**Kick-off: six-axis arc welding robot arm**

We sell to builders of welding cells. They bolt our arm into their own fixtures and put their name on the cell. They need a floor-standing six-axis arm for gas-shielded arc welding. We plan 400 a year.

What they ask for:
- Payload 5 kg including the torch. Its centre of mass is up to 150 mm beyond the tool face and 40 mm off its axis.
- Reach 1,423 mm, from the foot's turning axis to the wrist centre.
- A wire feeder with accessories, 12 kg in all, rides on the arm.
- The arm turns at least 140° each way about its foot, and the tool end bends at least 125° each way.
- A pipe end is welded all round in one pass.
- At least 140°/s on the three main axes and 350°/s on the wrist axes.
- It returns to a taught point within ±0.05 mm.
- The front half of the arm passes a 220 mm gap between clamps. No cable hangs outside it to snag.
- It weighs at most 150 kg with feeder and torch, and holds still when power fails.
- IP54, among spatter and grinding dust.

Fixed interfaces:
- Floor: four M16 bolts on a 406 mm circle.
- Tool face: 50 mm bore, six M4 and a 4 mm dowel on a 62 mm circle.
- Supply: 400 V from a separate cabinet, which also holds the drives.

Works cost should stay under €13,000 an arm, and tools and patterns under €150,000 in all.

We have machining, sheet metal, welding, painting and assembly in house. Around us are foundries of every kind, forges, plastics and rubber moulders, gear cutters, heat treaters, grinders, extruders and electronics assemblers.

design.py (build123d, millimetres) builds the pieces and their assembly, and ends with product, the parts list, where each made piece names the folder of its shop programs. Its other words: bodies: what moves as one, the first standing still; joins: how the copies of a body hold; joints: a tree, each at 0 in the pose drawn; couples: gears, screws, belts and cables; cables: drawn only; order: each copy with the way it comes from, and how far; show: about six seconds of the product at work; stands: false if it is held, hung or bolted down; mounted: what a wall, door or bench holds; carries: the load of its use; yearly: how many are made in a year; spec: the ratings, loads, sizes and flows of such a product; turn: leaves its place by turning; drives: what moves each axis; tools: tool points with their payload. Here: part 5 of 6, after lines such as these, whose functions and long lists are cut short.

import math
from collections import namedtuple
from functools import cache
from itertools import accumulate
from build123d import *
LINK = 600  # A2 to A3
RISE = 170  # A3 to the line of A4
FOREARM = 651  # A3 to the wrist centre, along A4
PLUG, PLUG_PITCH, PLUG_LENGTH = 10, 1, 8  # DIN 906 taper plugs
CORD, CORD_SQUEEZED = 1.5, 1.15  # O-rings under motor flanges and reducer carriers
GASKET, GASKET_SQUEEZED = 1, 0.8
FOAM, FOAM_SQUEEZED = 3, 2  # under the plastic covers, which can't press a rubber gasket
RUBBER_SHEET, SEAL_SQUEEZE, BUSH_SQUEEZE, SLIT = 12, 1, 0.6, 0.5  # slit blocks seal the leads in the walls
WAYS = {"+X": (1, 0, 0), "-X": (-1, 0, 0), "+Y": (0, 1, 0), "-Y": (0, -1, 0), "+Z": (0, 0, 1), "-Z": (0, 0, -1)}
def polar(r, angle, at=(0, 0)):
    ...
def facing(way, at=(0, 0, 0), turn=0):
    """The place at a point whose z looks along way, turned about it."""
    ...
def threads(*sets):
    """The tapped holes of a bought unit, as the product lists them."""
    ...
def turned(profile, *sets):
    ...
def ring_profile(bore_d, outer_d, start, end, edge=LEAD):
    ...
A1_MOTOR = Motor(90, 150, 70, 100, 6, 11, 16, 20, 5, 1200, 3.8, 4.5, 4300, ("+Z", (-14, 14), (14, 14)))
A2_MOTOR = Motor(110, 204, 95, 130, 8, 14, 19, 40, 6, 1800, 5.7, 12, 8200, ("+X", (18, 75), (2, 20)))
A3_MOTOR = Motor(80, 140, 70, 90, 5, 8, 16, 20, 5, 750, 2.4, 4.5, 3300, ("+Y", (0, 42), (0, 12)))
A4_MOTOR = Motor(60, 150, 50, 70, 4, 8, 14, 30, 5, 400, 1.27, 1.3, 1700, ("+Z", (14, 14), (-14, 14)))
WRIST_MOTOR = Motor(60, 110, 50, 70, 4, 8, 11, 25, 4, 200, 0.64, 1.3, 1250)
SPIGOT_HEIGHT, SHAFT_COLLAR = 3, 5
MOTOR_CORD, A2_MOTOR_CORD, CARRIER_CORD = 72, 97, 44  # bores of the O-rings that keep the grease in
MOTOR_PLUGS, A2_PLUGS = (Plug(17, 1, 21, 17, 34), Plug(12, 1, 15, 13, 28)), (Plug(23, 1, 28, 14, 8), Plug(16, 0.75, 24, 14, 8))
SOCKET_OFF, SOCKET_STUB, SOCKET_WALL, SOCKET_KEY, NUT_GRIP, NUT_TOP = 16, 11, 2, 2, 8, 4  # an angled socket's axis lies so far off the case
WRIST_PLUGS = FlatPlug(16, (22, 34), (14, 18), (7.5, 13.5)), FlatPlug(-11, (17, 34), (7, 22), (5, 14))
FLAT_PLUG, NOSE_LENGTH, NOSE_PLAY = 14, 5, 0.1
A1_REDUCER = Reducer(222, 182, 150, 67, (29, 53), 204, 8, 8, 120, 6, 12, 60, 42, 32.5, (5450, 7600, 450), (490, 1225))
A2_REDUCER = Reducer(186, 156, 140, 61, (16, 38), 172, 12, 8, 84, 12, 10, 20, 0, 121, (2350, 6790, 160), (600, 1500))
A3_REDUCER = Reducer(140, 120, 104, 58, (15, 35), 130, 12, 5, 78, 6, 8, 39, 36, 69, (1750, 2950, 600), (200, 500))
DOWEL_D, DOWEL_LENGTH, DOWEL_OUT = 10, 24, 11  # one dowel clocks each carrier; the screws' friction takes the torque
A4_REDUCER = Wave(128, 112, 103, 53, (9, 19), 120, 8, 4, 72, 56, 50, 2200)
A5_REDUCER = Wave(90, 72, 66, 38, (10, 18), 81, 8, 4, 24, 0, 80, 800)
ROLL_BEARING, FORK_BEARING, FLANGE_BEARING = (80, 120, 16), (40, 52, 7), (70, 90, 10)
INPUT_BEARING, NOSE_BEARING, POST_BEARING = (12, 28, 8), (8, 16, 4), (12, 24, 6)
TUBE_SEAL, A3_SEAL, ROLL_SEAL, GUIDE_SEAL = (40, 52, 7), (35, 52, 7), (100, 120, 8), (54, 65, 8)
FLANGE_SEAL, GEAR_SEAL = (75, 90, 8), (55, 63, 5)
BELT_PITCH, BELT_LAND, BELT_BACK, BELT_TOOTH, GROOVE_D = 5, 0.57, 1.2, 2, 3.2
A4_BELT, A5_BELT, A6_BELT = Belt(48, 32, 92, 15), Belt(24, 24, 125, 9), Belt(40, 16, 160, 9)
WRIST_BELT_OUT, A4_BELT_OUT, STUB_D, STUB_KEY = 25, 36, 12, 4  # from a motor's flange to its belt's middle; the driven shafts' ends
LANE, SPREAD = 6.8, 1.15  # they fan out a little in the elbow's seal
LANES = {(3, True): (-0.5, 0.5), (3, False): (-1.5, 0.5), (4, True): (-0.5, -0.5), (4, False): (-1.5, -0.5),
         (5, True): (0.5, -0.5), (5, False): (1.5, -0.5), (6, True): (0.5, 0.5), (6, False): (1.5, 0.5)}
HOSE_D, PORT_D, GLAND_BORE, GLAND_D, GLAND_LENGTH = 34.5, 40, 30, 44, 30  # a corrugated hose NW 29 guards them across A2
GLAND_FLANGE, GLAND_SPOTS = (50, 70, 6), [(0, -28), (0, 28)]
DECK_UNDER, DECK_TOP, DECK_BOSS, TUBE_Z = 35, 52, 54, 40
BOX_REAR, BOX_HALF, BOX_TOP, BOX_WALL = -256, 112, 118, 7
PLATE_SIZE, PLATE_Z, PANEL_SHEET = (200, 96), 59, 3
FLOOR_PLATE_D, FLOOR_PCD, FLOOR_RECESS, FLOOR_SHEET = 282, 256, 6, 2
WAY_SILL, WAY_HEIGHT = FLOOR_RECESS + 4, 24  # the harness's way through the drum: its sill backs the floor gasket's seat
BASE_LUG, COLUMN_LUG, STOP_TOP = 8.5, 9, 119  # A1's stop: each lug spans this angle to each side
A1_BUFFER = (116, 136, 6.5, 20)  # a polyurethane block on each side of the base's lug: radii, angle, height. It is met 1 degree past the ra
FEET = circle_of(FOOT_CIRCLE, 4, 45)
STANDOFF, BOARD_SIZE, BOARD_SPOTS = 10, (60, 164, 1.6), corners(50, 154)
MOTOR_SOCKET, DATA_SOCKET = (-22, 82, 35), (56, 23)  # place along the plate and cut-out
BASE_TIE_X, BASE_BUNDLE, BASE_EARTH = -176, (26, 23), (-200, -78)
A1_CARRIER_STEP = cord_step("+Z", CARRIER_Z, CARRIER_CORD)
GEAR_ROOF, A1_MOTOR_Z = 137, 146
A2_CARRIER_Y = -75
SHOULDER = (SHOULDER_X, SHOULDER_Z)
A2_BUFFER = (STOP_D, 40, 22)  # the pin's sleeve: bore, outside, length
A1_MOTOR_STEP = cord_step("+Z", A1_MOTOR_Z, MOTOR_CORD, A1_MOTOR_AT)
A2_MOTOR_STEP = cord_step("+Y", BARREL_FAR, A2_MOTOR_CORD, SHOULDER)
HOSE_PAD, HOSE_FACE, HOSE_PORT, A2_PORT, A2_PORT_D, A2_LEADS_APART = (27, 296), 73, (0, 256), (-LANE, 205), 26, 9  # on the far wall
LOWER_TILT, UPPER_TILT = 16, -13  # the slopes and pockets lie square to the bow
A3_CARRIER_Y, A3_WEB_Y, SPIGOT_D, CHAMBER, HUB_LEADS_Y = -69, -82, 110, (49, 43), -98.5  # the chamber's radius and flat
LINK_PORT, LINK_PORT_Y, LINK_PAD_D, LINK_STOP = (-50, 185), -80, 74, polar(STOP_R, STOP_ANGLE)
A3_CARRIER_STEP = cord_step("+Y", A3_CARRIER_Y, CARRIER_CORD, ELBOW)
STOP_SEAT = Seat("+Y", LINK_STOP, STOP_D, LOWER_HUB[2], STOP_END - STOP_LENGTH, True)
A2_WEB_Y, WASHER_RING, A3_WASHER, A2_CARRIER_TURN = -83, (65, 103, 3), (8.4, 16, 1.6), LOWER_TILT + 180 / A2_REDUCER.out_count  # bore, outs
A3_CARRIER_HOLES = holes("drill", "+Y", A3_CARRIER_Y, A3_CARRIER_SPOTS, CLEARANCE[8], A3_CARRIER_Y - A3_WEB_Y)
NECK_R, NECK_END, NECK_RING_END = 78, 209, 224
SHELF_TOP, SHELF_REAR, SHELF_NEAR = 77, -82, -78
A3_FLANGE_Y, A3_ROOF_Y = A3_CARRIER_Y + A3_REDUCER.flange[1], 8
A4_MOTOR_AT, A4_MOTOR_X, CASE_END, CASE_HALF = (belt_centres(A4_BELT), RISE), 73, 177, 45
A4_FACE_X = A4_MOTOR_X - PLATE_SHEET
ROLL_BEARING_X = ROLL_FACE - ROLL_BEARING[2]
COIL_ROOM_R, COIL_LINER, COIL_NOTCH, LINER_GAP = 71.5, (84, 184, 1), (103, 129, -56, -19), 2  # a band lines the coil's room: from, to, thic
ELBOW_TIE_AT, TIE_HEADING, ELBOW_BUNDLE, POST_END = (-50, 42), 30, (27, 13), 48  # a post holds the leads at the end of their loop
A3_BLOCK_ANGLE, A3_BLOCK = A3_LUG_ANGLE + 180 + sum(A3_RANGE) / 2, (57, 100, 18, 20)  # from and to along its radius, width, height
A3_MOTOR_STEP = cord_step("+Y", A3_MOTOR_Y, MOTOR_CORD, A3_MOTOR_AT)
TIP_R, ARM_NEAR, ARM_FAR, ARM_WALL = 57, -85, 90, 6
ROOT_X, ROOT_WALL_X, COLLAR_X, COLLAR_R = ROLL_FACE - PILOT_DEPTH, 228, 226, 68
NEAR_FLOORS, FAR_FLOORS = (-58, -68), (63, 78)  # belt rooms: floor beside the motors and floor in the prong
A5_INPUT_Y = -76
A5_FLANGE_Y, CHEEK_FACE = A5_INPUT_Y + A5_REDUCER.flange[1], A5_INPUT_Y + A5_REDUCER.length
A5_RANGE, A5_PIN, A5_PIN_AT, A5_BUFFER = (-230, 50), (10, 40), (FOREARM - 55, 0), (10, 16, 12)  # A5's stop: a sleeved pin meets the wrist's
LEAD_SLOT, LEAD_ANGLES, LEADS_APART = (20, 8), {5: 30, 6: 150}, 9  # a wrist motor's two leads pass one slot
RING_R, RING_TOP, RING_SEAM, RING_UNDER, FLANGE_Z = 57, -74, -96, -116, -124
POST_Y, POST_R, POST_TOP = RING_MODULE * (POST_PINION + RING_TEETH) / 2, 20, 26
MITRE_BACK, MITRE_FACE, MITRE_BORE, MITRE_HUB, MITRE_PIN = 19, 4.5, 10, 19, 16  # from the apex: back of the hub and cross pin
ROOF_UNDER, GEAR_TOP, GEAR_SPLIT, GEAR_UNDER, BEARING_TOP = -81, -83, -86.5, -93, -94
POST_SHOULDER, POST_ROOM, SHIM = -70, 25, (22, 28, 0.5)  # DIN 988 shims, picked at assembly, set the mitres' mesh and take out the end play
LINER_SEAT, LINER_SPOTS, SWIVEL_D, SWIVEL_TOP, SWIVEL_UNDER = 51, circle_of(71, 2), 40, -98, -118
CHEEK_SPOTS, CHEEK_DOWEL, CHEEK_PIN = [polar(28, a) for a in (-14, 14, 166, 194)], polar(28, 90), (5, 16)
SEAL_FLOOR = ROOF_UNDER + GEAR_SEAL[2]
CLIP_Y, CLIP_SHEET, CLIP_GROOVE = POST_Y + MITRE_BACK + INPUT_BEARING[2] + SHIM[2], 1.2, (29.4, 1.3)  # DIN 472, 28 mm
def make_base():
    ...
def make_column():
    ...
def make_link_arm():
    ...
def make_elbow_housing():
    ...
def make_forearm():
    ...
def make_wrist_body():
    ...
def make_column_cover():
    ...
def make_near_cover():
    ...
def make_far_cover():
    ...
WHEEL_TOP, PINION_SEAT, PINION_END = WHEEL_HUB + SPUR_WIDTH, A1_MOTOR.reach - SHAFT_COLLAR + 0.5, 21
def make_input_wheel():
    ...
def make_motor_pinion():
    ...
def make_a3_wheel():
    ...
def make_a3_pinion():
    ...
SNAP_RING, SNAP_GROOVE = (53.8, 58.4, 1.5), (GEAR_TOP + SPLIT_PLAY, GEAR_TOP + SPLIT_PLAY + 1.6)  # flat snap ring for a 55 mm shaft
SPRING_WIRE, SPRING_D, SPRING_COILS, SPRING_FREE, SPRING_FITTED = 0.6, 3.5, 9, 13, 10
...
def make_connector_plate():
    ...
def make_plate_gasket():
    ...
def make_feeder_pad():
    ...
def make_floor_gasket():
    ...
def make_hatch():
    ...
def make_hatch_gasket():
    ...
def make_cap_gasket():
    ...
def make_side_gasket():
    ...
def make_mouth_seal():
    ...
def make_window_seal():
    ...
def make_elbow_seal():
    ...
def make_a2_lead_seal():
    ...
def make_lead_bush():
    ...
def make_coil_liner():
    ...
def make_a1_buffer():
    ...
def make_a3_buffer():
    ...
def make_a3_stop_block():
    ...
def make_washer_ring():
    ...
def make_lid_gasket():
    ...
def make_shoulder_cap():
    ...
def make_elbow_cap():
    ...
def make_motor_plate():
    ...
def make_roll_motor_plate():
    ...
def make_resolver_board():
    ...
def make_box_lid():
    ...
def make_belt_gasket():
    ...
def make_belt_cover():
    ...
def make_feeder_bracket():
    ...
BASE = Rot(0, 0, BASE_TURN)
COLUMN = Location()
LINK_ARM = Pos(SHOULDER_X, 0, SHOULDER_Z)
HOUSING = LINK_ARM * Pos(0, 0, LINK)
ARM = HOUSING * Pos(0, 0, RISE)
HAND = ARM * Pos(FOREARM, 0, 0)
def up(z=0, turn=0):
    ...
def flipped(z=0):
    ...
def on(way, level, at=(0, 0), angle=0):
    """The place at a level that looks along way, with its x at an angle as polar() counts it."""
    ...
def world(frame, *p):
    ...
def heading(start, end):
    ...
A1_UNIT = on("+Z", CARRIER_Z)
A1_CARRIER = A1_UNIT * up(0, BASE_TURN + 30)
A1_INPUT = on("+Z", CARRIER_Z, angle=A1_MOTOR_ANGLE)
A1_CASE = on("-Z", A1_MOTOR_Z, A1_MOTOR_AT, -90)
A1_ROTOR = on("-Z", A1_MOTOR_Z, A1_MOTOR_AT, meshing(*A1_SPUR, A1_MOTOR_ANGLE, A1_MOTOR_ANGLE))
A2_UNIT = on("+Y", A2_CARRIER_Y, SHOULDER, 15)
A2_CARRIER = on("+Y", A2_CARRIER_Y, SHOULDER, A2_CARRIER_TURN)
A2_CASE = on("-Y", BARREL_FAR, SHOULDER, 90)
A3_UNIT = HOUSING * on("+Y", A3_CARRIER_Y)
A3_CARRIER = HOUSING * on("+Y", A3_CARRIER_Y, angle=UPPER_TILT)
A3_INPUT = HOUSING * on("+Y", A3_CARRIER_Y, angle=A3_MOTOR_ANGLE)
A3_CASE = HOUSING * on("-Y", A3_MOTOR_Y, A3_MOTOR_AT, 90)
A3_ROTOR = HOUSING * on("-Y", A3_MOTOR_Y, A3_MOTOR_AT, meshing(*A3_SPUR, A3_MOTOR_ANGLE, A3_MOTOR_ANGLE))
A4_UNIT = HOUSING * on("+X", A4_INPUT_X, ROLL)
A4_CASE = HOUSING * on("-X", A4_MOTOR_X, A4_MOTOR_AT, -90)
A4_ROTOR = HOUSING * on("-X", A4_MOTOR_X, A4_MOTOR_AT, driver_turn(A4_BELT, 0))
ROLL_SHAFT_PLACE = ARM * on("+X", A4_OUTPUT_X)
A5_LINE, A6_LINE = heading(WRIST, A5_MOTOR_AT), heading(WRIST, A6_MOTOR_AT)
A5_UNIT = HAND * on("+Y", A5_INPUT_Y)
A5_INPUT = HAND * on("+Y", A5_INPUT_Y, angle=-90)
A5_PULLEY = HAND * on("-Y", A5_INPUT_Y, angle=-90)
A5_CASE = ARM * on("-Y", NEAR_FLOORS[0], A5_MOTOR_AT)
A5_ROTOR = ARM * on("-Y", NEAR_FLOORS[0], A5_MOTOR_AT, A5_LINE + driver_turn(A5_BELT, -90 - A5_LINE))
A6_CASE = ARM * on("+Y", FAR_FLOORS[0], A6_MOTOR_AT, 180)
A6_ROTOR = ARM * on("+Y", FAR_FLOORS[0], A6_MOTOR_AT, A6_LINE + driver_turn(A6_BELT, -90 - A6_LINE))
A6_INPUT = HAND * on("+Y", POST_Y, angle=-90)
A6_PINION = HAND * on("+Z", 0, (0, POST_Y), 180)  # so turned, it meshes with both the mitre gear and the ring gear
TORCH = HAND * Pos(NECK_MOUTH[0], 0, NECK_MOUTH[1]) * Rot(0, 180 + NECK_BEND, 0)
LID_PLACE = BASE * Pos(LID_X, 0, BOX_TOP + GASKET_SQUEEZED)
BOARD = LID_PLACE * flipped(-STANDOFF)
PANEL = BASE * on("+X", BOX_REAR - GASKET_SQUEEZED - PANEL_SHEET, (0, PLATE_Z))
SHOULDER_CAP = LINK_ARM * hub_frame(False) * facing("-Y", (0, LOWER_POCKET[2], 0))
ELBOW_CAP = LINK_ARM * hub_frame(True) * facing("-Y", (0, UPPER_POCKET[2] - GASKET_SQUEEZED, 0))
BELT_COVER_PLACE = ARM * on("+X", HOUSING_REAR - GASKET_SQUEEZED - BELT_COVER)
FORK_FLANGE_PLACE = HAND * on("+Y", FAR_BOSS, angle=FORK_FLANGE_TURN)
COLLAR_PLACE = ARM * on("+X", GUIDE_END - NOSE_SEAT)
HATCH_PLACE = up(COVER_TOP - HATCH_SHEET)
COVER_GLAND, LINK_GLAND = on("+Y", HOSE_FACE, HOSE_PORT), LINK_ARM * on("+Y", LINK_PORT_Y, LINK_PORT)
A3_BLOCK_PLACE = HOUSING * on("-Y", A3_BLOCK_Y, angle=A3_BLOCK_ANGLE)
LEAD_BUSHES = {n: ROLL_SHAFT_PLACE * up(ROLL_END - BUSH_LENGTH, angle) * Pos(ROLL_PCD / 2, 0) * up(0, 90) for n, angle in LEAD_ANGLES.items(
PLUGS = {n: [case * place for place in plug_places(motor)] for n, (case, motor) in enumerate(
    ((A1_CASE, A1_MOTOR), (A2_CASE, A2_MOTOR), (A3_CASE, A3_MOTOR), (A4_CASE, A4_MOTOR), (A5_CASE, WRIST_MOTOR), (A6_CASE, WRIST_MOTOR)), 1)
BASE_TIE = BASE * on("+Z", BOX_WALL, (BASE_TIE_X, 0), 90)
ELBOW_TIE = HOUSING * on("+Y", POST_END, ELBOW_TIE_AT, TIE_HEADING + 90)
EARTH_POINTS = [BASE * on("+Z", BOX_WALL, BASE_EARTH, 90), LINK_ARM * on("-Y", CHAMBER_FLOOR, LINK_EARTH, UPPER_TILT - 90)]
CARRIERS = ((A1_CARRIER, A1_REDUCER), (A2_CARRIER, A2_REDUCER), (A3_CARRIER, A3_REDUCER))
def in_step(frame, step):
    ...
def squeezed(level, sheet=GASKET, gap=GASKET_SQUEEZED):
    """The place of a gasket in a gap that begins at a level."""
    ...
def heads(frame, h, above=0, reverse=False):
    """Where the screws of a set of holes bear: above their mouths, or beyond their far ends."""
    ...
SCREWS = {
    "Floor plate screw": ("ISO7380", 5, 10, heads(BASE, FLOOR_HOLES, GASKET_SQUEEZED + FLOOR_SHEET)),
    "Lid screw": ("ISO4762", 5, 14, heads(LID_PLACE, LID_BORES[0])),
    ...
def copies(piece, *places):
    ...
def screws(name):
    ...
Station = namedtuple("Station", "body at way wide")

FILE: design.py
def stations(body, frame, points, radii, wide=None):
    """Stations along straights and bends through the points, with one radius or a list of them; wide is carried round the bends."""
    points = [world(frame, *p) for p in points]
    way = (points[1] - points[0]).normalized()
    wide = world(frame, *wide) - frame.position if wide else Plane((0, 0, 0), z_dir=way).x_dir
    found = [Station(body, points[0], way, wide)]
    for corner, after, radius in zip(points[1:], points[2:], radii if isinstance(radii, list) else [radii] * len(points)):
        onward = (after - corner).normalized()
        angle, hinge = way.get_angle(onward), Axis((0, 0, 0), way.cross(onward))
        start = corner - way * (radius * math.tan(math.radians(angle / 2)))
        centre = start + hinge.direction.cross(way) * radius
        found += [Station(body, centre + (start - centre).rotate(hinge, a), way.rotate(hinge, a), wide.rotate(hinge, a)) for a in ((0, angle / 2, angle) if angle > 50 else (0, angle))]
        way, wide = onward, found[-1].wide
    found.append(Station(body, points[-1], way, wide))
    return [s for k, s in enumerate(found) if k == 0 or (s.at - found[k - 1].at).length > 1]


def lane(trunk, aside, above):
    return [s._replace(at=s.at + s.wide * aside + s.way.cross(s.wide) * above) for s in trunk]


def local(frame, station):
    return tuple((frame.inverse() * Pos(station.at)).position)


def twisted(trunk, wide):
    """The same stations, twisted evenly along their length so that the last lies across that direction."""
    angle = trunk[-1].wide.get_signed_angle(wide, trunk[-1].way)
    runs = [0, *accumulate((b.at - a.at).length for a, b in zip(trunk, trunk[1:]))]
    return [s._replace(wide=s.wide.rotate(Axis((0, 0, 0), s.way), angle * run / runs[-1])) for s, run in zip(trunk, runs)]


def coil(aside, above, through):
    """A wrist lead's three turns round the roll shaft, and its way through a hole of its bush.
    Over A4's range they lie between radius 39 and 61, clear of the shaft and of the liner."""
    found, (_, *hole) = [], local(ARM, Station(None, through, None, None))
    for turn in range(45, round(720 + (heading((0, 0), hole) - 300) % 360 + 240), 45):
        y, z = polar(max(COIL_R, COIL_START + (COIL_R - COIL_START) * turn / 270) + above, turn)
        found.append(Station("elbow", world(ARM, COIL_X + aside + COIL_PITCH * turn / 360, y, z), Vector(COIL_PITCH / (2 * math.pi), -z, y).normalized(), None))
    return found + [Station("forearm", world(ARM, x, *hole), Vector(1, 0, 0), None) for x in (ROLL_BEARING_X - 6, ROOT_WALL_X + 8)]


def by_tie(ahead, aside=0):
    """A point along the bundle from the elbow's tie, and below its middle."""
    x, z = polar(aside, TIE_HEADING - 90, polar(ahead, TIE_HEADING, ELBOW_TIE_AT))
    return x, COIL_START, z


(COIL_X, COIL_START), COIL_R, COIL_PITCH, OVER_MOTOR = WINDOW_LEADS, 48, 14, 73
PORT_X, PORT_Z = LINK_PORT
HUB_WAY = polar(1, UPPER_TILT - 90)
HOSE_START, HOSE_END = [tuple(world(gland, 0, 0, GLAND_FLANGE[2] + 1)) for gland in (COVER_GLAND, LINK_GLAND)]

# From the base's tie the leads pass over the sill, lie loose in a half loop under the deck, and rise through the liner: A1 twists 640 mm of them, by 240 degrees a metre.
OVER_SILL = [(BASE_TIE_X - 3, 0, BOX_WALL), (-170, 0, BOX_WALL), (-152, 0, WAY_SILL), (-136, 0, WAY_SILL), (-124, 0, BOX_WALL)]
UNDER_DECK = [(x, y, BOX_WALL) for x, y in ((-100, 0), polar(108, 115), polar(104, 65), (125, 0), (0, 0))]
THROUGH_A1 = stations("base", BASE, [*[(x, y, z + BASE_BUNDLE[1] / 2) for x, y, z in OVER_SILL + UNDER_DECK], (0, 0, 70)], [32] * 8 + [26], (0, -1, 0))
IN_COLUMN = stations("column", COLUMN, [(0, 0, 160), (0, 0, 175)], 28, (0, 1, 0))
TO_HOSE = stations("column", COLUMN, [(0, 0, 215), (0, 0, HOSE_PORT[1]), HOSE_START], 38, (0, 1, 0))
# The hose bows out behind the column, below the feeder's sweep, and is long enough to lie over the A2 motor at the forward end.
HOSE = stations("column", COLUMN, [HOSE_START, (0, 150, HOSE_START[2]), (-150, 240, HOSE_START[2]), (-170, 220, 580), (HOSE_END[0], -5, HOSE_END[2]), HOSE_END], 3.1 * HOSE_D, tuple(TO_HOSE[-1].wide))
HOSE[-1] = HOSE[-1]._replace(body="link")
IN_LINK = stations("link", LINK_ARM, [(PORT_X, LINK_PORT_Y - 4, PORT_Z), (PORT_X, -128, PORT_Z), (PORT_X, -128, 260)], 34, tuple(HOSE[-1].wide))
THROUGH_A3 = stations("link", LINK_ARM, [(-42, -122, 400), (150 * HUB_WAY[0], -122, LINK + 150 * HUB_WAY[1]), (68 * HUB_WAY[0], HUB_LEADS_Y, LINK + 68 * HUB_WAY[1]), (0, HUB_LEADS_Y, LINK), (0, -60, LINK)],
                      [80, 50, 24], (-HUB_WAY[1], 0, HUB_WAY[0]))
# The seal turns with the link, so the leads lie still in link and tube. From it they hang in a free loop of 490 mm to the elbow's tie, behind the housing.
# They are tied with A3 in the middle of its range, and twist by 290 degrees a metre at its ends.
SEAL_END = A3_WEB_Y + MOUTH_FLOOR + RUBBER_SHEET
IN_SEAL = stations("link", HOUSING, [(0, SEAL_END - RUBBER_SHEET, 0), (0, SEAL_END, 0)], 24, (1, 0, 0))
LOOP = stations("elbow", HOUSING, [(0, SEAL_END, 0), (0, 200, 0), (-140, 200, -35), by_tie(-104), by_tie(-TIE_WIDTH)], 55, (1, 0, 0))
LOOP = twisted(LOOP, Vector(by_tie(0, 1)) - Vector(by_tie(0)))[1:]
TIE_X, _, TIE_Z = by_tie(0, LANE)
TO_COIL = stations("elbow", HOUSING, [by_tie(TIE_WIDTH, LANE), (TIE_X + (OVER_MOTOR - TIE_Z) / math.tan(math.radians(TIE_HEADING)), COIL_START, OVER_MOTOR), (COIL_X, COIL_START, OVER_MOTOR), (COIL_X, COIL_START, RISE)],
                   22, tuple(LOOP[-1].wide))


def socket_pins(aside, above):
    return Station("base", world(PANEL, aside, above - 2, 16), THROUGH_A1[0].way, None)


def from_base(number, power, aside, above):
    """A lead from its pins on the motor socket, or from its plug on the board, up through A1."""
    trunk = lane(THROUGH_A1, aside, above)
    if power:
        start = [socket_pins(-3 * aside - 2, -2 * above)]
    else:
        plug = world(BOARD, *RESOLVER_PLUGS[number - 1], 8)
        bow = world(BASE, BASE_TIE_X - 24, 0.2 * local(BASE, Station(None, plug, None, None))[1] - aside, 42 - above)
        start = [Station("base", plug, Vector(0, 0, -1), None), Station("base", bow, (trunk[0].at - bow - trunk[0].way * 21).normalized(), None)]
    return start + trunk + lane(IN_COLUMN, aside, above)


def to_elbow(number, power):
    """On from the column, through the hose, up the link arm, through A3 and round the loop."""
    aside, above = (LANE * k for k in LANES[number, power])
    return from_base(number, power, aside, above - LANE / 2) + lane(TO_HOSE[:-1] + HOSE + IN_LINK + THROUGH_A3, aside, above) + lane(IN_SEAL, SPREAD * aside, SPREAD * above) + lane(LOOP, aside, above)


def tail(lead, body, frame, radius, *points):
    """Carries a lead on from its last station through more points."""
    return lead + stations(body, frame, [local(frame, lead[-1]), *points], radius)[1:]


def plug_way(frame, number, power, ahead):
    """Two points that lead into a motor's plug: one so far ahead of it, and its end."""
    k = not power
    outlet = facing("+Y", (0, WRIST_PLUGS[k].body[1] / 2, FLAT_PLUG / 2)) if number > 4 else up((A2_PLUGS if number == 2 else MOTOR_PLUGS)[k].length)
    plug = frame.inverse() * PLUGS[number][k] * outlet
    return world(plug, 0, 0, ahead), world(plug)


def past_tie(lead, ahead):
    return Vector(local(HOUSING, lead[-1])) + lead[-1].way * ahead


def a1_lead(power, aside):
    lead = from_base(1, power, aside, LANE)
    (x, y, _), (corner, end) = local(COLUMN, lead[-1]), plug_way(COLUMN, 1, power, 22 if power else 35)
    return tail(lead, "column", COLUMN, 21, (x, y, corner.Z), (x, corner.Y, corner.Z), corner, end)


def a2_lead(power, aside):
    """Out through its seal in the cover, along the table and up behind the motor."""
    lead = from_base(2, power, aside, LANE)
    (x, y, _), (corner, end) = local(COLUMN, lead[-1]), plug_way(COLUMN, 2, power, 23)
    low, side = A2_PORT[1] + A2_LEADS_APART * (power - 0.5), corner.X - 48
    return tail(lead, "column", COLUMN, 22, (x, y, low), (x, end.Y, low), (side, end.Y, low), (side, end.Y, corner.Z), corner, end)


def a3_lead(power):
    lead = to_elbow(3, power)
    return tail(lead, "elbow", HOUSING, 20, past_tie(lead, 36 if power else 30), *plug_way(HOUSING, 3, power, 32 if power else 52))


def a4_lead(power):
    """Over the A3 motor's plugs, and under the belt case."""
    lead = to_elbow(4, power)
    (corner, end), low = plug_way(HOUSING, 4, power, 25), 103
    return tail(lead, "elbow", HOUSING, 20, past_tie(lead, 66 if power else 60), (30 if power else 10, end.Y, low), (corner.X - 35, end.Y, low), corner, end)


def wrist_lead(number, power):
    """Along the guide tube under the motors, and up into its plug."""
    column, row = LANES[number, power]
    aside, above = (column - 1) * LANE, row * LANE
    lead = to_elbow(number, power) + lane(TO_COIL, aside, above) + coil(aside, above, world(LEAD_BUSHES[number], LEADS_APART * (power - 0.5)))
    _, y, z = local(ARM, lead[-1])
    corner, end = plug_way(ARM, number, power, 17 if z > 17 else 12)
    return tail(lead, "forearm", ARM, 16.5, (corner.X - 16, y, z), corner, end)


def terminal(body, place):
    """The end of an earth lead, in its ring terminal."""
    return Station(body, world(place, TERMINAL_END, 0, EARTH_WASHER + TERMINAL_R), -Plane(place).x_dir, None)


def cable(d, finish, lead):
    return {"d": d, "finish": finish, "through": [[s.body, [round(v, 2) for v in s.at], [round(v, 3) for v in s.way]] for s in lead]}


RESOLVER_PLUGS, DATA_PLUG = [(20, 24 * (3.5 - n)) for n in range(1, 7)], (-20, -56)
DATA_LEAD = [Station("base", world(PANEL, DATA_SOCKET[0], 0, 14), THROUGH_A1[0].way, None), Station("base", world(BOARD, *DATA_PLUG, 8), Vector(0, 0, 1), None)]
BASE_EARTH_LEAD = [socket_pins(-50, -6), Station("base", world(BASE, BASE_EARTH[0], -42, 26), Vector(0, 0, -1), None), terminal("base", EARTH_POINTS[0])]
LINK_EARTH_LEAD = [socket_pins(-2, 2 * LANE), *from_base(0, True, 0, -LANE - 4)[1:], *lane(TO_HOSE[:-1] + HOSE + IN_LINK, 0, -1.3 * LANE), *lane(THROUGH_A3[:-3], 2.4 * LANE, 0), terminal("link", EARTH_POINTS[1])]
WIRE_LINER = stations("flange", HAND, [(0, 0, SWIVEL_TOP), (0, 0, NECK_BEND_Z - NECK_RADIUS * math.tan(math.radians(NECK_BEND / 2))), world(HAND.inverse() * TORCH, 0, 0, DIFFUSER_END - 8)], NECK_RADIUS)
SENSOR_LEAD = stations("flange", HAND, [(0, 11.5, SWIVEL_UNDER - 2), (0, 13, HOLDER_TOP - 2)], 0)
# The torch cable arches in the fork: it is 18 mm longer there than the straight wrist needs.
TORCH_CABLE = [Station("elbow", world(HOUSING, *FEEDER_OUTLET), Vector(1, 0, 0), None), Station("elbow", world(ARM, 0, 0, 0), Vector(1, 0, 0), None),
               *stations("forearm", ARM, [(GUIDE_END, 0, 0), (GUIDE_END + 35, 0, 0), (FOREARM - 75, 0, 34), (FOREARM, 0, 34), (FOREARM, 0, CABLE_END)], 55)[:-1],
               Station("wrist", world(HAND, 0, 0, CABLE_END), Vector(0, 0, -1), None)]


if __name__ == "__main__":
    assembly = Compound(children=[
        BASE * make_base(),  # Base-1
        *copies(make_foot_bush(), *[BASE * Pos(x, y) for x, y in FEET]),  # Foot bush
        *copies(make_a1_buffer(), BASE * up(STOP_TOP - A1_BUFFER[3], 180 + BASE_LUG), BASE * up(STOP_TOP, 180 - BASE_LUG) * flipped()),  # A1 buffer
        BASE * squeezed(FLOOR_RECESS - GASKET_SQUEEZED) * make_floor_gasket(),  # Floor gasket-1
        BASE * up(FLOOR_RECESS - GASKET_SQUEEZED - FLOOR_SHEET) * make_floor_plate(),  # Floor plate-1
        LID_PLACE * squeezed(-GASKET_SQUEEZED) * make_lid_gasket(),  # Lid gasket-1
        LID_PLACE * make_box_lid(),  # Box lid-1
        *copies(make_standoff(), *[LID_PLACE * Pos(x, y) * flipped() for x, y in BOARD_SPOTS]),  # Standoff
        BOARD * make_resolver_board(),  # Resolver board-1
        PANEL * make_connector_plate(),  # Connector plate-1
        PANEL * squeezed(PANEL_SHEET) * make_plate_gasket(),  # Plate gasket-1
        PANEL * Pos(MOTOR_SOCKET[0], 0) * flipped() * make_motor_socket(),  # Motor socket-1
        PANEL * Pos(DATA_SOCKET[0], 0) * flipped() * make_data_socket(),  # Data socket-1
        PANEL * Pos(DATA_SOCKET[0], 0, PANEL_SHEET) * make_socket_nut(),  # Socket nut-1
        *copies(turned(ring_profile(5.3, 10, 0, EARTH_WASHER, 0.1)), *EARTH_POINTS),  # Earth washer
        *copies(make_earth_terminal(), *[place * up(EARTH_WASHER) for place in EARTH_POINTS]),  # Earth terminal
        BASE_TIE * eye_tie(*BASE_BUNDLE),  # Base tie-1
        ELBOW_TIE * eye_tie(*ELBOW_BUNDLE),  # Elbow tie-1
        HOUSING * up(WINDOW_Z) * make_window_seal(),  # Window seal-1
        HOUSING * on("+Y", A3_WEB_Y + MOUTH_FLOOR) * make_elbow_seal(),  # Elbow seal-1
        ARM * on("+X", COIL_LINER[0], angle=COIL_NOTCH[3] + LINER_GAP) * make_coil_liner(),  # Coil liner-1
        up(TUBE_Z) * make_cable_tube(),  # Cable tube-1
        up(TUBE_Z) * make_tube_liner(),  # Tube liner-1
        HOUSING * on("+Y", A3_WEB_Y) * make_a3_cable_tube(),  # A3 cable tube-1
        *copies(o_ring(CARRIER_CORD, CORD), in_step(BASE, A1_CARRIER_STEP), in_step(LINK_ARM, A3_CARRIER_STEP)),  # Carrier O-ring
        *copies(o_ring(MOTOR_CORD, CORD), in_step(COLUMN, A1_MOTOR_STEP), in_step(HOUSING, A3_MOTOR_STEP)),  # Motor O-ring
        in_step(COLUMN, A2_MOTOR_STEP) * o_ring(A2_MOTOR_CORD, CORD),  # A2 motor O-ring-1
        A1_CARRIER * reducer_carrier(A1_REDUCER),  # A1 carrier-1
        A1_UNIT * up(0, 22.5) * reducer_case(A1_REDUCER),  # A1 reducer case-1
        A1_INPUT * reducer_input(A1_REDUCER),  # A1 reducer input-1
        A1_UNIT * up(o_ring_level(A1_REDUCER)) * case_ring(A1_REDUCER),  # A1 O-ring-1
        *copies(dowel(DOWEL_D, DOWEL_LENGTH), *[place * Pos(*dowel_spot(unit), -DOWEL_OUT) for place, unit in CARRIERS]),  # Carrier dowel
        A1_INPUT * up(A1_REDUCER.length) * make_input_wheel(),  # Input wheel-1
        A3_INPUT * up(A3_REDUCER.length) * make_a3_wheel(),  # A3 wheel-1
        A1_ROTOR * up(SHAFT_COLLAR) * make_motor_pinion(),  # Motor pinion-1
        A3_ROTOR * up(SHAFT_COLLAR) * make_a3_pinion(),  # A3 pinion-1
        *copies(turned(ring_profile(6.4, 18, 0, 1.6, 0.1)), *[rotor * up(SHAFT_COLLAR + PINION_SEAT) for rotor in (A1_ROTOR, A3_ROTOR)]),  # Pinion washer
        flipped(GEAR_ROOF + TUBE_SEAL[2]) * lip_seal(TUBE_SEAL),  # Tube seal-1
        HOUSING * on("-Y", A3_ROOF_Y + A3_SEAL[2]) * lip_seal(A3_SEAL),  # A3 seal-1
        A1_CASE * motor_case(A1_MOTOR),  # A1 motor-1
        A1_ROTOR * motor_rotor(A1_MOTOR),  # A1 rotor-1
        COLUMN * make_column(),  # Column-1
        COLUMN * make_column_cover(),  # Column cover-1
        LINK_ARM * on("+Y", STOP_SEAT.floor, LINK_STOP) * make_stop_pin(),  # Stop pin-1
        LINK_ARM * on("+Y", STOP_SEAT.mouth, LINK_STOP) * sleeve(A2_BUFFER),  # A2 buffer-1
        HATCH_PLACE * squeezed(-GASKET_SQUEEZED) * make_hatch_gasket(),  # Hatch gasket-1
        HATCH_PLACE * make_hatch(),  # Hatch-1
        *copies(make_hose_gland(), COVER_GLAND, LINK_GLAND),  # Hose gland
        on("+Y", HOSE_FACE + 2 - RUBBER_SHEET, A2_PORT, 90) * make_a2_lead_seal(),  # A2 lead seal-1
        *copies(round_plug(MOTOR_PLUGS[0]), *[PLUGS[n][0] for n in (1, 3, 4)]),  # Motor plug
        *copies(round_plug(MOTOR_PLUGS[1]), *[PLUGS[n][1] for n in (1, 3, 4)]),  # Resolver plug
        PLUGS[2][0] * round_plug(A2_PLUGS[0]),  # A2 power plug-1
        PLUGS[2][1] * round_plug(A2_PLUGS[1]),  # A2 resolver plug-1
        *copies(flat_plug(WRIST_PLUGS[0]), PLUGS[5][0], PLUGS[6][0]),  # Wrist motor plug
        *copies(flat_plug(WRIST_PLUGS[1]), PLUGS[5][1], PLUGS[6][1]),  # Wrist resolver plug
        A2_UNIT * reducer_case(A2_REDUCER),  # A2 reducer case-1
        A2_CARRIER * reducer_carrier(A2_REDUCER),  # A2 carrier-1
        on("+Y", A2_CARRIER_Y, SHOULDER, 90) * reducer_input(A2_REDUCER),  # A2 reducer input-1
        A2_UNIT * up(o_ring_level(A2_REDUCER)) * case_ring(A2_REDUCER),  # A2 O-ring-1
        A2_CASE * motor_case(A2_MOTOR),  # A2 motor-1
        A2_CASE * motor_rotor(A2_MOTOR),  # A2 rotor-1
        LINK_ARM * make_link_arm(),  # Link arm-1
        LINK_ARM * on("-Y", A2_WEB_Y, angle=A2_CARRIER_TURN) * make_washer_ring(),  # Washer ring-1
        *copies(sleeve(A3_WASHER), *heads(LINK_ARM, A3_CARRIER_HOLES, reverse=True)),  # A3 washer
        SHOULDER_CAP * make_shoulder_cap(),  # Shoulder cap-1
        ELBOW_CAP * make_elbow_cap(),  # Elbow cap-1
        ELBOW_CAP * squeezed(-GASKET_SQUEEZED) * make_cap_gasket(),  # Cap gasket-1
        A3_BLOCK_PLACE * make_a3_stop_block(),  # A3 stop block-1
        *copies(make_a3_buffer(), A3_BLOCK_PLACE, A3_BLOCK_PLACE * flipped(A3_BLOCK[3])),  # A3 buffer
        A3_CARRIER * reducer_carrier(A3_REDUCER),  # A3 carrier-1
        A3_UNIT * reducer_case(A3_REDUCER),  # A3 reducer case-1
        A3_INPUT * reducer_input(A3_REDUCER),  # A3 reducer input-1
        A3_UNIT * up(o_ring_level(A3_REDUCER)) * case_ring(A3_REDUCER),  # A3 O-ring-1
        A3_CASE * motor_case(A3_MOTOR),  # A3 motor-1
        A3_ROTOR * motor_rotor(A3_MOTOR),  # A3 rotor-1
        HOUSING * make_elbow_housing(),  # Elbow housing-1
        HOUSING * make_feeder_bracket(),  # Feeder bracket-1
        HOUSING * up(BRACKET_TOP) * make_feeder_pad(),  # Feeder pad-1
        *copies(turned(INSULATING_BUSH), *[HOUSING * Pos(x, y, SHELF_TOP) for x, y in FEEDER_SPOTS]),  # Insulating bush
        HOUSING * make_wire_feeder(),  # Wire feeder-1
        HOUSING * on("+X", A4_FACE_X, A4_MOTOR_AT) * make_roll_motor_plate(),  # Roll motor plate-1
        A4_CASE * motor_case(A4_MOTOR),  # A4 motor-1
        A4_ROTOR * motor_rotor(A4_MOTOR),  # A4 rotor-1
        A4_ROTOR * motor_pulley(A4_BELT, A4_MOTOR, A4_BELT_OUT, True),  # A4 motor pulley-1
        ARM * on("+X", A4_MOTOR_X - A4_BELT_OUT) * toothed_belt(A4_BELT, 0),  # A4 belt-1
        A4_UNIT * make_roll_pulley(),  # Roll pulley-1
        A4_UNIT * up(0, 22.5) * wave_case(A4_REDUCER),  # A4 reducer case-1
        A4_UNIT * wave_input(A4_REDUCER),  # A4 wave generator-1
        A4_UNIT * wave_output(A4_REDUCER),  # A4 reducer output-1
        ROLL_SHAFT_PLACE * make_roll_shaft(),  # Roll shaft-1
        *copies(make_lead_bush(), *LEAD_BUSHES.values()),  # Lead bush
        ARM * on("+X", ROLL_BEARING_X) * bearing_ring(ROLL_BEARING, True),  # Roll bearing outer-1
        ARM * on("+X", ROLL_BEARING_X) * bearing_ring(ROLL_BEARING, False),  # Roll bearing inner-1
        ARM * on("+X", NECK_END) * make_neck_ring(),  # Neck ring-1
        ARM * on("-X", NECK_END + 5 + ROLL_SEAL[2]) * lip_seal(ROLL_SEAL),  # Roll seal-1
        ARM * on("+X", COLLAR_X - SLEEVE_LENGTH) * make_roll_sleeve(),  # Roll sleeve-1
        BELT_COVER_PLACE * squeezed(BELT_COVER) * make_belt_gasket(),  # Belt gasket-1
        BELT_COVER_PLACE * make_belt_cover(),  # Belt cover-1
        BELT_COVER_PLACE * lip_seal(GUIDE_SEAL),  # Guide seal-1
        ARM * on("+X", GUIDE_START) * make_guide_tube(),  # Guide tube-1
        COLLAR_PLACE * make_tube_collar(),  # Tube collar-1
        COLLAR_PLACE * squeezed(-MOUTH_SQUEEZED, MOUTH_FOAM, MOUTH_SQUEEZED) * make_mouth_seal(),  # Mouth seal-1
        ARM * make_forearm(),  # Forearm-1
        ARM * make_near_cover(),  # Near cover-1
        ARM * make_far_cover(),  # Far cover-1
        *copies(make_side_gasket(), *[ARM * on("-Y", y) for y in (ARM_NEAR + FOAM - FOAM_SQUEEZED, ARM_FAR + FOAM_SQUEEZED)]),  # Side gasket
        ARM * on("+Y", NEAR_FLOORS[1], A5_PIN_AT) * dowel(*A5_PIN),  # A5 stop pin-1
        ARM * on("+Y", CHEEK_FACE - 2, A5_PIN_AT) * sleeve(A5_BUFFER),  # A5 buffer-1
        *copies(make_motor_plate(), A5_CASE, A6_CASE),  # Motor plate
        *copies(motor_case(WRIST_MOTOR), A5_CASE, A6_CASE),  # Wrist motor
        *copies(motor_rotor(WRIST_MOTOR), A5_ROTOR, A6_ROTOR),  # Wrist rotor
        A5_ROTOR * motor_pulley(A5_BELT, WRIST_MOTOR, WRIST_BELT_OUT, False),  # A5 motor pulley-1
        HAND * on("-Y", A5_BELT_Y, angle=A5_LINE) * toothed_belt(A5_BELT, -90 - A5_LINE),  # A5 belt-1

        A5_PULLEY * pulley(A5_BELT.driven, A5_BELT.width, STUB_D, STUB_KEY, 0.3, A5_STUB, A5_INPUT_Y - A5_BELT_Y, 4),  # A5 pulley-1
        A5_UNIT * up(0, 22.5) * wave_case(A5_REDUCER),  # A5 reducer case-1
        A5_INPUT * wave_input(A5_REDUCER),  # A5 wave generator-1
        A5_UNIT * wave_output(A5_REDUCER),  # A5 reducer output-1
        HAND * on("+Y", CHEEK_FACE - CHEEK_PIN[1] / 2, CHEEK_DOWEL) * dowel(*CHEEK_PIN),  # Cheek dowel-1
        A6_ROTOR * motor_pulley(A6_BELT, WRIST_MOTOR, WRIST_BELT_OUT, False),  # A6 motor pulley-1
        HAND * on("-Y", A6_BELT_Y, angle=A6_LINE) * toothed_belt(A6_BELT, -90 - A6_LINE),  # A6 belt-1
        A6_INPUT * pulley(A6_BELT.driven, A6_BELT.width, STUB_D, STUB_KEY, COLLAR_END + 0.3, STUB_END, A6_BELT_Y - POST_Y, 4),  # A6 pulley-1
        FORK_FLANGE_PLACE * make_fork_flange(),  # Fork flange-1
        FORK_FLANGE_PLACE * Pos(*FORK_ZERO_BORE.points[0]) * turned(ZERO_PLUG),  # Zero plug-1
        FORK_FLANGE_PLACE * bearing_ring(FORK_BEARING, True),  # Fork bearing outer-1
        FORK_FLANGE_PLACE * bearing_ring(FORK_BEARING, False),  # Fork bearing inner-1
        HAND * make_wrist_body(),  # Wrist body-1
        HAND * Pos(0, POST_Y, POST_TOP) * make_post_cap(),  # Post cap-1
        A6_INPUT * make_input_shaft(),  # Input shaft-1
        A6_INPUT * make_parallel_key(),  # Key-1
        A6_INPUT * up(MITRE_BACK) * bearing_ring(INPUT_BEARING, True),  # Input bearing outer-1
        A6_INPUT * up(MITRE_BACK) * bearing_ring(INPUT_BEARING, False),  # Input bearing inner-1
        A6_INPUT * up(SHAFT_NOSE) * bearing_ring(NOSE_BEARING, True),  # Nose bearing outer-1
        A6_INPUT * up(SHAFT_NOSE) * bearing_ring(NOSE_BEARING, False),  # Nose bearing inner-1
        *copies(sleeve(SHIM), A6_INPUT * up(MITRE_BACK - SHIM[2]), A6_INPUT * up(COLLAR_START)),  # Shim
        HAND * on("+Y", CLIP_Y) * make_circlip(),  # Circlip-1
        *copies(make_mitre_gear(), A6_INPUT, A6_PINION * flipped()),  # Mitre gear
        *copies(make_spring_pin(), A6_INPUT * on("+Y", -MITRE_PIN_LENGTH / 2, (0, MITRE_PIN)), A6_PINION * on("+Y", -MITRE_PIN_LENGTH / 2, (0, -MITRE_PIN))),  # Mitre pin
        A6_PINION * make_pinion_shaft(),  # Pinion shaft-1
        A6_PINION * make_bearing_spacer(),  # Bearing spacer-1
        *copies(bearing_ring(POST_BEARING, True), A6_PINION * up(POST_SHOULDER), A6_PINION * up(-MITRE_BACK - POST_BEARING[2])),  # Post bearing outer
        *copies(bearing_ring(POST_BEARING, False), A6_PINION * up(POST_SHOULDER), A6_PINION * up(-MITRE_BACK - POST_BEARING[2])),  # Post bearing inner
        HAND * make_ring_gear(),  # Ring gear-1
        HAND * make_split_gear(),  # Split gear-1
        *copies(make_gear_spring(), *[HAND * up(0, angle) * on("+Y", -SPRING_FITTED / 2, (SPRING_R, GEAR_SPLIT)) for angle in SPRING_ANGLES]),  # Gear spring
        HAND * up(SNAP_GROOVE[0]) * make_snap_ring(),  # Snap ring-1
        HAND * flipped(SEAL_FLOOR) * lip_seal(GEAR_SEAL),  # Gear seal-1
        HAND * make_tool_flange(),  # Tool flange-1
        HAND * up(BEARING_UNDER) * bearing_ring(FLANGE_BEARING, True),  # Flange bearing outer-1
        HAND * up(BEARING_UNDER) * bearing_ring(FLANGE_BEARING, False),  # Flange bearing inner-1
        HAND * make_wrist_ring(),  # Wrist ring-1
        in_step(HAND, WRIST_STEP) * o_ring(WRIST_CORD, CORD),  # Wrist O-ring-1
        HAND * up(SEAL_TOP - FLANGE_SEAL[2]) * lip_seal(FLANGE_SEAL),  # Flange seal-1
        *copies(dowel(4, 10), HAND * Pos(*TOOL_DOWEL, FLANGE_Z - 5), HAND * Pos(*CONE_DOWEL, MOUNT_END - 5)),  # Tool dowel
        HAND * make_wrist_liner(),  # Wrist liner-1
        HAND * make_swivel_stator(),  # Swivel stator-1
        HAND * make_swivel_rotor(),  # Swivel rotor-1
        HAND * make_torch_mount(),  # Torch mount-1
        HAND * make_torch_cone(),  # Torch cone-1
        HAND * make_torch_holder(),  # Torch holder-1
        HAND * turned(HOLDER_SPRING),  # Holder spring-1
        HAND * turned(HOLDER_BOOT),  # Holder boot-1
        HAND * turned(HOLDER_INSULATOR),  # Holder insulator-1
        HAND * turned(HOLDER_CORE, STEM_THREAD),  # Holder core-1
        HAND * up((NECK_TOP + RING_SEAT) / 2) * o_ring(*GAS_RING),  # Gas O-ring-1
        HAND * up(NUT_END) * make_clamp_nut(),  # Clamp nut-1
        HAND * make_torch_neck(),  # Torch neck-1
        HAND * make_neck_insulation(),  # Neck insulation-1
        HAND * make_neck_conductor(),  # Neck conductor-1
        TORCH * make_gas_diffuser(),  # Gas diffuser-1
        TORCH * make_contact_tip(),  # Contact tip-1
        TORCH * turned(INSULATOR),  # Nozzle insulator-1
        TORCH * turned(NOZZLE),  # Gas nozzle-1
        *screws("Floor plate screw"),  # Floor plate screw
        *screws("Lid screw"),  # Lid screw
        *screws("Connector plate screw"),  # Connector plate screw
        *screws("Socket screw"),  # Socket screw
        *screws("Earth screw"),  # Earth screw
        *screws("Tie screw"),  # Tie screw
        *screws("Board screw"),  # Board screw
        *screws("A1 carrier screw"),  # A1 carrier screw
        *screws("A1 case screw"),  # A1 case screw
        *screws("A1 wheel screw"),  # A1 wheel screw
        *screws("A1 motor screw"),  # A1 motor screw
        *screws("Pinion screw"),  # Pinion screw
        *screws("Grease plug"),  # Grease plug
        *screws("Deck plug"),  # Deck plug
        *screws("Table plug"),  # Table plug
        *screws("Hatch screw"),  # Hatch screw
        *screws("Gland screw"),  # Gland screw
        *screws("Column cover screw"),  # Column cover screw
        *screws("Wing screw"),  # Wing screw
        *screws("A2 case screw"),  # A2 case screw
        *screws("A2 motor screw"),  # A2 motor screw
        *screws("A2 carrier screw"),  # A2 carrier screw
        *screws("Cap screw"),  # Cap screw
        *screws("A3 carrier screw"),  # A3 carrier screw
        *screws("A3 case screw"),  # A3 case screw
        *screws("A3 stop screw"),  # A3 stop screw
        *screws("A3 wheel screw"),  # A3 wheel screw
        *screws("A3 motor screw"),  # A3 motor screw
        *screws("A4 case screw"),  # A4 case screw
        *screws("A4 motor screw"),  # A4 motor screw
        *screws("A4 plate screw"),  # A4 plate screw
        *screws("A4 pulley screw"),  # A4 pulley screw
        *screws("Roll pulley screw"),  # Roll pulley screw
        *screws("Roll shaft screw"),  # Roll shaft screw
        *screws("Neck ring screw"),  # Neck ring screw
        *screws("Belt cover screw"),  # Belt cover screw
        *screws("Forearm screw"),  # Forearm screw
        *screws("Collar screw"),  # Collar screw
        *screws("Wrist motor screw"),  # Wrist motor screw
        *screws("Plug screw"),  # Plug screw
        *screws("Motor plate screw"),  # Motor plate screw
        *screws("Pulley screw"),  # Pulley screw
        *screws("A5 case screw"),  # A5 case screw
        *screws("Cheek screw"),  # Cheek screw
        *screws("Fork flange screw"),  # Fork flange screw
        *screws("Near cover screw"),  # Near cover screw
        *screws("Far cover screw"),  # Far cover screw
        *screws("Ring gear screw"),  # Ring gear screw
        *screws("Wrist ring screw"),  # Wrist ring screw
        *screws("Liner screw"),  # Liner screw
        *screws("Wrist grease plug"),  # Wrist grease plug
        *screws("Torch mount screw"),  # Torch mount screw
        *screws("Torch cone screw"),  # Torch cone screw
        *screws("Bracket screw"),  # Bracket screw
        *screws("Feeder screw"),  # Feeder screw
    ])


# ================================================================ Product
ORANGE, BLACK, GREY, GREY_PLASTIC = "#d97d1a paint", "#2b2c2e paint", "#46494c paint", "#46494c plastic"
RUBBER = "black rubber", "rubber NBR"


def made(name, material, finish, **more):
    return {name: {"folder": name.lower().replace(" ", "_"), "material": material, "finish": finish, **more}}


def bought(name, what, grams, finish="ground steel", material="alloy steel", tapped=(), **more):
    return {name: {"bought": what, "material": material, "finish": finish, "grams": round(grams, 1), **({"threads": threads(*tapped)} if tapped else {}), **more}}


def thread(male, d, pitch, start, end):
    return {"male": male, "d": d, "pitch": pitch, "from": list(start), "to": list(end)}


def axial(male, size, start, end):
    return thread(male, *size, (0, 0, start), (0, 0, end))


def along_neck(distance):
    x, z = polar(distance, -90 - NECK_BEND, NECK_MOUTH)
    return x, 0, z


def servo(name, m, in_grease=False):
    what = f"AC servo motor {m.watts} W, {m.torque} N m, {m.frame} mm flange, with resolver and 24 V spring brake of {m.brake} N m" + ", shaft sealed against grease" * in_grease
    sockets = threads(PLUG_THREADS) if m is WRIST_MOTOR else [thread(True, p.thread, p.pitch, world(at), world(at, 0, 0, -SOCKET_STUB)) for p, at in zip(round_plugs(m), plug_places(m))]
    return {**bought(f"{name} motor", what, 0.8 * m.grams, BLACK, "aluminium", threads=sockets), **bought(f"{name} rotor", what, 0.2 * m.grams, tapped=[shaft_thread(m)])}


def connector(name, p, rating, grams):
    return bought(name, f"keyed circular plug with coupling nut M{p.thread} x {p.pitch}, crimp contacts, {rating}, IP67", grams, BLACK, "zinc", threads=[axial(False, (p.thread, p.pitch), -NUT_GRIP, 0)])


def flat_connector(name, p, rating, grams):
    return bought(name, "keyed flat motor plug {} x {} for two M3 screws, with gasket, crimp contacts, {}, IP65".format(*p.body, rating), grams, "black plastic", "PBT-GF30")


def cord(name, bore_d, thickness):
    return bought(name, f"O-ring {bore_d}x{thickness} NBR", (bore_d + thickness) * thickness ** 2 / 320, *RUBBER)


def cycloidal(name, u):
    what = f"cycloidal reducer {u.outer} mm, {u.ratio} to 1, {u.torque[0]} N m rated and {u.torque[1]} peak, with its main bearings, sealed at the output" + f", bore {u.hollow}" * bool(u.hollow)
    return {**bought(f"{name} reducer case", what, u.grams[0], "blackened steel"), **bought(f"{name} carrier", what, u.grams[1], tapped=[carrier_threads(u)]),
            **bought(f"{name} reducer input", what, u.grams[2], tapped=[input_threads(u)] * bool(u.hollow)), **cord(f"{name} O-ring", u.body - 4, 2)}


def strain_wave(name, u, output, generator):
    what = f"strain wave reducer, flat unit {u.outer} mm, {u.ratio} to 1, " + (f"bore {u.hollow}, sealed" if u.hollow else "with crossed roller bearing, sealed")
    return {**bought(f"{name} reducer case", what, 0.55 * u.grams, "blackened steel"), **bought(f"{name} reducer output", what, 0.33 * u.grams, tapped=[output]),
            **bought(f"{name} wave generator", what, 0.12 * u.grams, tapped=[generator])}


def bearing(name, kind, size, grams):
    what = f"{kind} {size[0]} x {size[1]} x {size[2]}"
    return {**bought(f"{name} bearing outer", what, 0.68 * grams, material="bearing steel"), **bought(f"{name} bearing inner", what, 0.32 * grams, material="bearing steel")}


def seal(name, size):
    return bought(f"{name} seal", f"rotary shaft seal {size[0]} x {size[1]} x {size[2]}, type A, nbr", size[1] * size[2] / 25, *RUBBER)


def plug(name):
    _, d, length, _ = SCREWS[name]
    return bought(name, f"taper screw plug DIN906 M{d}x{PLUG_PITCH}, steel, hexagon socket {d // 2}", d * d * length / 205, "blackened steel", "steel", threads=[axial(True, (d, PLUG_PITCH), 0, -length)])


def belt_drive(name, belt, driven):
    wheel = lambda teeth, flanges: (f"timing pulley HTD 5M, {teeth} teeth, {belt.width} mm belt, keyway, {flanges}", teeth ** 2 * belt.width / 130, "aluminium", "aluminium 6061")
    return {**bought(f"{name} belt", f"timing belt round-tooth 5 mm, {belt.width} wide, endless, {belt.teeth * BELT_PITCH} long", belt.teeth * belt.width / 50, "black rubber", "rubber", flexible=True),
            **bought(f"{name} motor pulley", *wheel(belt.driver, "outer flange" if driven else "two flanges")), **(bought(f"{name} pulley", *wheel(belt.driven, "inner flange")) if driven else {})}


def buffer(name, size):
    return bought(name, "polyurethane spring sleeve {} x {} x {}, 90 Shore A".format(*size), (size[1] ** 2 - size[0] ** 2) * size[2] / 1050, "black rubber", "rubber")


def each(*names):
    """The copies of these pieces: all screws of a set, the first of any other piece, or the copy named."""
    return [c for n in names for c in ([n] if n[-1].isdigit() else [f"{n}-{k + 1}" for k in range(len(SCREWS[n][3]) if n in SCREWS else 1)])]


def numbers(name, *ks):
    return [f"{name}-{k}" for k in ks]


def put(way, travel, *names):
    """A step of the order; way is a direction's name, a vector, or None for the first piece."""
    what = [c for n in names for c in ([n] if n[0] == "@" else each(n))]
    return {"put": what, **({"from": list(WAYS.get(way, way)), "travel": travel} if way else {})}


def first(*names):
    return put(None, 0, *names)


def stretched(name):
    return {"put": each(name), "in_place": "wound"}  # the slack A4 belt is laid round its motor's pulley and slid onto the plain roll pulley; an O-ring is stretched into its groove; the coil's liner goes in rolled up, and springs open


def tied(name):
    return {"put": each(name), "in_place": "tied"}


def group(name, *steps):
    return {"group": name, "steps": list(steps)}


def way_of(place):
    return tuple(round(v, 6) for v in Plane(place).z_dir)


def hinge(name, parent, place, travel=None, moves=None):
    return {"name": name, "type": "hinge", "on": parent, "moves": moves or name, "at": list(place.position), "axis": list(way_of(place)), **({"range": travel} if travel else {})}


def reduction(follows, drive, ratio, *between):
    return {"follows": follows, "drive": drive, "ratio": ratio, "between": each(*between), "unit": True}


def drive(joint, motor, rotor, rated, peak, speed, **more):
    return {"joint": joint, "by": each(motor, rotor), "rated": rated, "peak": peak, "speed": speed, "brake": True, **more}


REAR, TORCH_WAY = way_of(BASE * on("-X", 0)), way_of(TORCH)
FORWARD = tuple(-v for v in REAR)
SWIVEL = "rotary union and slip ring for a welding torch, 350 A and two 24 V tracks, with gas and wire passage and a flexible stem"
HOLDER = f"robot torch holder with collision sensor, 350 A: sprung three-ball seat that gives 8 degrees and {SENSOR_PUSH} mm, boot, 24 V break contact, insulated keyed socket with contact cone"
NECK = "air-cooled robot torch neck, 30 degrees, 350 A: insulated conductor in a dead outer tube, keyed plug with contact cone and union nut"
CAST, BAR, GEAR_STEEL, SHAFT_STEEL, LAMINATE = "aluminium A356", "aluminium 6061-T6", "case-hardening steel 16MnCr5", "alloy steel 42CrMo4", "phenolic laminate"
HOLDER_PARTS, NECK_PARTS = ("Torch cone", "Torch holder", "Holder spring", "Holder boot", "Holder insulator", "Holder core"), ("Torch neck", "Neck insulation", "Neck conductor", "Clamp nut")
TIE = "cable tie 4.8 x 200, screw eye M5, nylon, 220 N"
A3_WASHERS = numbers("A3 washer", *range(1, A3_REDUCER.out_count + 1))

product = {
    "name": "Six-axis hollow-wrist arc welding robot",
    "yearly": 400,
    "pieces": {
        # The five aluminium links are heat treated to T6 before they are machined
        **made("Base", "cast iron", BLACK), **made("Column", CAST, ORANGE), **made("Link arm", CAST, ORANGE), **made("Elbow housing", CAST, ORANGE),
        **made("Forearm", CAST, ORANGE), **made("Wrist body", CAST, ORANGE),
        **made("Column cover", CAST, ORANGE), **made("Near cover", "PC-ABS", GREY_PLASTIC), **made("Far cover", "PC-ABS", GREY_PLASTIC),
        **made("Foot bush", "steel C45", ORANGE), **made("Floor plate", "steel DC01", BLACK), **made("Connector plate", "steel DC01", BLACK),
        **made("Lid gasket", "rubber NBR", "black rubber"), **made("Plate gasket", "rubber NBR", "black rubber"), **made("Box lid", BAR, BLACK), **made("Resolver board", "FR4", "green"),
        **made("Cable tube", SHAFT_STEEL, "blackened steel"), **made("A3 cable tube", SHAFT_STEEL, "blackened steel"), **made("Hatch", "aluminium 5052-H32", ORANGE),
        **made("Stop pin", SHAFT_STEEL, "blackened steel"), **made("A3 stop block", "steel C45", "blackened steel"), **made("A1 buffer", "TPU", "black rubber"), **made("A3 buffer", "TPU", "black rubber"),  # polyurethane, 95 Shore A
        **made("Washer ring", "wear steel 450 HB", "blackened steel"), **made("Tube liner", "acetal (POM)", "white plastic"), **made("Coil liner", "PET", "white plastic", flexible=True),
        **{k: v for name in ("Floor gasket", "Hatch gasket", "Cap gasket", "Belt gasket", "Window seal", "Elbow seal", "A2 lead seal", "Lead bush") for k, v in made(name, *RUBBER[::-1]).items()},
        **made("Side gasket", "foam", "black rubber"), **made("Mouth seal", "foam", "black rubber"),  # closed-cell EPDM
        **made("Input wheel", GEAR_STEEL, "ground steel"), **made("Motor pinion", GEAR_STEEL, "ground steel"), **made("A3 wheel", GEAR_STEEL, "ground steel"), **made("A3 pinion", GEAR_STEEL, "ground steel"),
        **made("Shoulder cap", "aluminium 5052-H32", ORANGE), **made("Elbow cap", "aluminium 5052-H32", ORANGE),
        **made("Feeder bracket", "structural steel S355", BLACK), **made("Feeder pad", LAMINATE, "dark brown plastic"),
        **made("Belt cover", BAR, ORANGE), **made("Roll pulley", BAR, "aluminium"), **made("Roll motor plate", "mild steel S235", ORANGE),
        **made("Roll shaft", SHAFT_STEEL, "blackened steel"), **made("Neck ring", BAR, ORANGE), **made("Guide tube", BAR, "aluminium"),
